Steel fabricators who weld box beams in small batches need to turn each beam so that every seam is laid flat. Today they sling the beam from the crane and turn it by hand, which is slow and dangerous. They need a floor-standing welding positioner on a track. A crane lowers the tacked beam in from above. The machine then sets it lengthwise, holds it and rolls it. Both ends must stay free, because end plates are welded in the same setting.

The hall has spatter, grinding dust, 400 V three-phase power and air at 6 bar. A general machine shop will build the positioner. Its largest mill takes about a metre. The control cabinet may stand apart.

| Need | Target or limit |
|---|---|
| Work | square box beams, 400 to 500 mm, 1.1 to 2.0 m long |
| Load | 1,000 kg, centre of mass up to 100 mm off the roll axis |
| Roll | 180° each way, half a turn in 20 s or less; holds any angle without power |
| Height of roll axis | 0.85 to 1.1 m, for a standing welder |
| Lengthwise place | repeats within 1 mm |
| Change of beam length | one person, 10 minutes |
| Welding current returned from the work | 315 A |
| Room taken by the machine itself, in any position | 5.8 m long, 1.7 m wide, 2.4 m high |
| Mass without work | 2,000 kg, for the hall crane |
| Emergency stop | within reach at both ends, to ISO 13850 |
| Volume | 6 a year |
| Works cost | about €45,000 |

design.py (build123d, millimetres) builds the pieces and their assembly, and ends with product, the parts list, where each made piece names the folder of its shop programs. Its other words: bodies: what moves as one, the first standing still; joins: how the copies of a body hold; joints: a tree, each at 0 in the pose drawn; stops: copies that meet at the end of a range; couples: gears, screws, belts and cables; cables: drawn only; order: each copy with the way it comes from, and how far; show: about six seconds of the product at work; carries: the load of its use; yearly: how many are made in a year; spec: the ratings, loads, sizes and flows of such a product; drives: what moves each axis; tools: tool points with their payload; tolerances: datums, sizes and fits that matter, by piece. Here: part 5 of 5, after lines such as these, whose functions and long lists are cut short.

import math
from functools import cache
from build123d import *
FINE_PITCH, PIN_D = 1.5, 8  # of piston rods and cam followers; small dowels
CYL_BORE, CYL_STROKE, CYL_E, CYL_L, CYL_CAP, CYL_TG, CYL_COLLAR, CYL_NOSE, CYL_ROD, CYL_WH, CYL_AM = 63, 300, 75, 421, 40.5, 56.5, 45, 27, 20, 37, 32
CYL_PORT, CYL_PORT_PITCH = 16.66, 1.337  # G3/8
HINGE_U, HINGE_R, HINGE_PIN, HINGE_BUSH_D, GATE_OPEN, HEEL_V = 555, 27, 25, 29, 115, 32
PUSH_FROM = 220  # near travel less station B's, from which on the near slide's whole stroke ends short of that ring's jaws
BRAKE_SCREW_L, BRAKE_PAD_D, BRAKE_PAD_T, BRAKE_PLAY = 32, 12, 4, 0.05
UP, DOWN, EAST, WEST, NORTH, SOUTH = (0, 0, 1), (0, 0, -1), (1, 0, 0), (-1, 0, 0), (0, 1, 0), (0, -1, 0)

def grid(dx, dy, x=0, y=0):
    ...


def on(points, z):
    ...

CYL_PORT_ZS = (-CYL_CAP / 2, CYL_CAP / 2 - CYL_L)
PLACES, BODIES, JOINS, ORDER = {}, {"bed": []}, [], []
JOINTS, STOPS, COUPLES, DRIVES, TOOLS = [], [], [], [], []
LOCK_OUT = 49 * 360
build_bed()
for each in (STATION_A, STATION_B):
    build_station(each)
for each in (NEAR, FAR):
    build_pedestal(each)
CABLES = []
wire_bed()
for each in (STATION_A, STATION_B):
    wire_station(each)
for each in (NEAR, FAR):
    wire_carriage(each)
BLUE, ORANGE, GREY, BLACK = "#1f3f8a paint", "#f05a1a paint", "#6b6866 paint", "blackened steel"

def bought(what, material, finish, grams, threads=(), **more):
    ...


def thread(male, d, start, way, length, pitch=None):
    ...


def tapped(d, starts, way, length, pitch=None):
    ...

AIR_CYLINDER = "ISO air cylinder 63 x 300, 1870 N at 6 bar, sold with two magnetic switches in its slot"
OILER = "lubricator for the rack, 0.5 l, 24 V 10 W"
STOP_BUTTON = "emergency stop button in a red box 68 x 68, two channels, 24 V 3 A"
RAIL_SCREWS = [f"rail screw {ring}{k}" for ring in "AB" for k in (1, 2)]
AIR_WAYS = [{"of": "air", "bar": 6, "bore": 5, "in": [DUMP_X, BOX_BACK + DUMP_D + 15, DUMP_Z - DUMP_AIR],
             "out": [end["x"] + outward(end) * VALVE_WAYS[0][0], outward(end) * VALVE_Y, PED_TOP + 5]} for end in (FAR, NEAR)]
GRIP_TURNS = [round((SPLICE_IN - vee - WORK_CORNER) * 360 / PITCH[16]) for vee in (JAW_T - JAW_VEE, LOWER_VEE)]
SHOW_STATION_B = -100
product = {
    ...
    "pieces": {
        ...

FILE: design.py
        "Cylinder": bought(AIR_CYLINDER, "aluminium", "#eceeee paint", 2330, tapped(8, on(grid(CYL_TG, CYL_TG), 0), DOWN, 16) + tapped(8, on(grid(CYL_TG, CYL_TG), -CYL_L), UP, 16)
                           + tapped(CYL_PORT, [(0, CYL_E / 2, z) for z in CYL_PORT_ZS], SOUTH, 10, CYL_PORT_PITCH)),
        "Piston rod": bought(AIR_CYLINDER, "chromed steel C45", "chrome", 1170, [thread(True, 16, (0, 0, CYL_WH), UP, CYL_AM, FINE_PITCH)]),
        "Elbow": bought("push-in elbow G3/8 with throttle, 8 mm tube, 10 bar", "brass", "nickel", 35, [thread(True, CYL_PORT, (0, 0, 0), DOWN, 8, CYL_PORT_PITCH)]),
        "Regulator": bought("push-in elbow G3/8 with throttle and pressure regulator, set to 3 bar, free return flow, 8 mm tube, 10 bar", "brass", "nickel", 90,
                            [thread(True, CYL_PORT, (0, 0, 0), DOWN, 8, CYL_PORT_PITCH)]),
        "Valve": bought("5/3 solenoid valve, venting in the middle, on a sub-base with two M8 switch sockets, 8 mm tube, 24 V 2 W", "aluminium", "#efe3b4 plastic", 520),
        "Oiler": bought(OILER, "PC", "#d9cb9c plastic", 900),
        "Oiler head": bought(OILER, "PA6", "dark grey plastic", 400),
        "Stop button box": bought(STOP_BUTTON, "ABS", "#b83028 plastic", 125),
        "Stop button": bought(STOP_BUTTON, "PA6", "red plastic", 14),
        "Rail screw": bought("socket set screw M16 x 32 with brass pad", "alloy steel", BLACK, 48, [thread(True, 16, (0, 0, 0), DOWN, BRAKE_SCREW_L)]),
    },
    # Screws are of class 10.9 or better and are set with thread locker, except those that the operator turns. Cut edges are deburred.
    # The dowel holes of these pairs are reamed through both pieces, once they are aligned and screwed tight.
    "tolerances": {"together": [["Front cheek", "Keeper"], ["Front cheek", "Side wall"], ["Pedestal foot", "Near plate"], ["Pedestal foot", "Far plate"]]},
    "bodies": BODIES,
    "joins": JOINS,
    "joints": JOINTS,
    "stops": STOPS,
    "couples": COUPLES,
    "drives": DRIVES,
    "tools": TOOLS,
    "carries": [{"on": [f"Follower-{k}" for k in (1, 2, 3, 4)], "newtons": 9810}],
    # The cabinet, with four servo amplifiers, a controller and a safety controller, stands apart; its cables plug into the two base sockets.
    # Supply rails: 400 V three-phase, behind a 16 A breaker, through the safety controller's contactors to the amplifiers; 24 V DC, fused at 10 A,
    #   through the base sockets to the terminal strips, where each way has a fuse of 2 A; air at 6 bar, through the dump valve.
    # Near and far travel motors (3 A, limited to 4) and roll motors A and B (2.5 A, 7.5 A peak): one 15 A amplifier each, by the orange
    #   cable, 4 x 0.75 mm2. Its pair of 0.5 mm2 feeds the brake (24 V, 0.8 A) from that amplifier's brake output. Roll B follows roll A.
    # Four absolute encoders and thermal protectors: the green cable, four screened pairs, to the feedback input of the same amplifier.
    # Protective earth: a green-yellow lead of 16 mm2 from the base socket to its own stud in the back beam, and a core of each orange cable.
    # Four limit, two home and two roll switches: a lead of 3 x 0.34 mm2 each, by the terminal strips to the controller's inputs.
    # Four laser sensors, by like leads to the safety controller: on each ring one sees the lock pin's head when it is screwed home, the other the
    #   shut gate's dog, both at the loading angle alone. Both roll amplifiers stay without torque there until all four see their mark; each must go
    #   dark as the rings turn away, so a dirty or stuck one stops the roll. The roll switch's first edge after that angle is a ring's one reference.
    # Four cylinder switches plug into the valves' sub-bases and share their leads. The rings roll only while both slides are seen to be back.
    #   The near valve may push only while the near carriage's encoder reads PUSH_FROM or more beyond station B, whose place is taught each time it is
    #   clamped; the carriage comes nearer only while its slide is seen to be back.
    # Two valves (0.1 A) and the dump valve (0.2 A, with its monitor contact): a grey lead each, by the terminal strips, on 24 V that the safety
    #   controller switches. Two lubricators (0.4 A): a grey lead each, from the controller's outputs.
    # Three stop buttons, two of them at hand height: a yellow lead each, two channels, to the safety controller. It opens the contactors, lets all
    #   four brakes fall and drops all three valves, which vent both ends of both cylinders: the slides can then be pushed back by hand.
    # Welding return, 315 A: from the work through jaws and ring to the earth shoe on its track, and by 0.2 m of 70 mm2 to the socket in that cradle's
    #   cheek, where the welder plugs in. Shoe and socket are insulated from the frame, so no bearing, loom or earth wire carries it.
    "cables": CABLES,
    "order": ORDER,
    "show": [
        {"move": {"lock A": LOCK_OUT, "lock B": LOCK_OUT, **dict.fromkeys(RAIL_SCREWS, 90)}, "seconds": 0.3},
        {"move": {"gate A": GATE_OPEN, "gate B": GATE_OPEN, "station A": -120, "station B": SHOW_STATION_B, "near travel": 300, "far travel": -200}, "seconds": 1},
        {"move": {"gate A": 0, "gate B": 0, "near travel": SHOW_STATION_B + PUSH_FROM, "far travel": 520}, "seconds": 1.2},
        {"move": {"lock A": 0, "lock B": 0, **dict.fromkeys(RAIL_SCREWS, 0), "near slide": CYL_STROKE, "far slide": 280}, "seconds": 0.6},
        {"move": {f"clamp screw {ring}{k}": GRIP_TURNS[k > 2] for ring in "AB" for k in (1, 2, 3, 4)}, "seconds": 0.6},
        {"move": {"near slide": 0, "far slide": 0}, "seconds": 0.4},
        {"move": {"roll A": 180, "roll B": 180}, "seconds": 1.6},
        {"move": {"roll A": -90, "roll B": -90}, "seconds": 2},
    ],
    "spec": {"grams": 1450000, "volts": 400, "flows": AIR_WAYS},
}
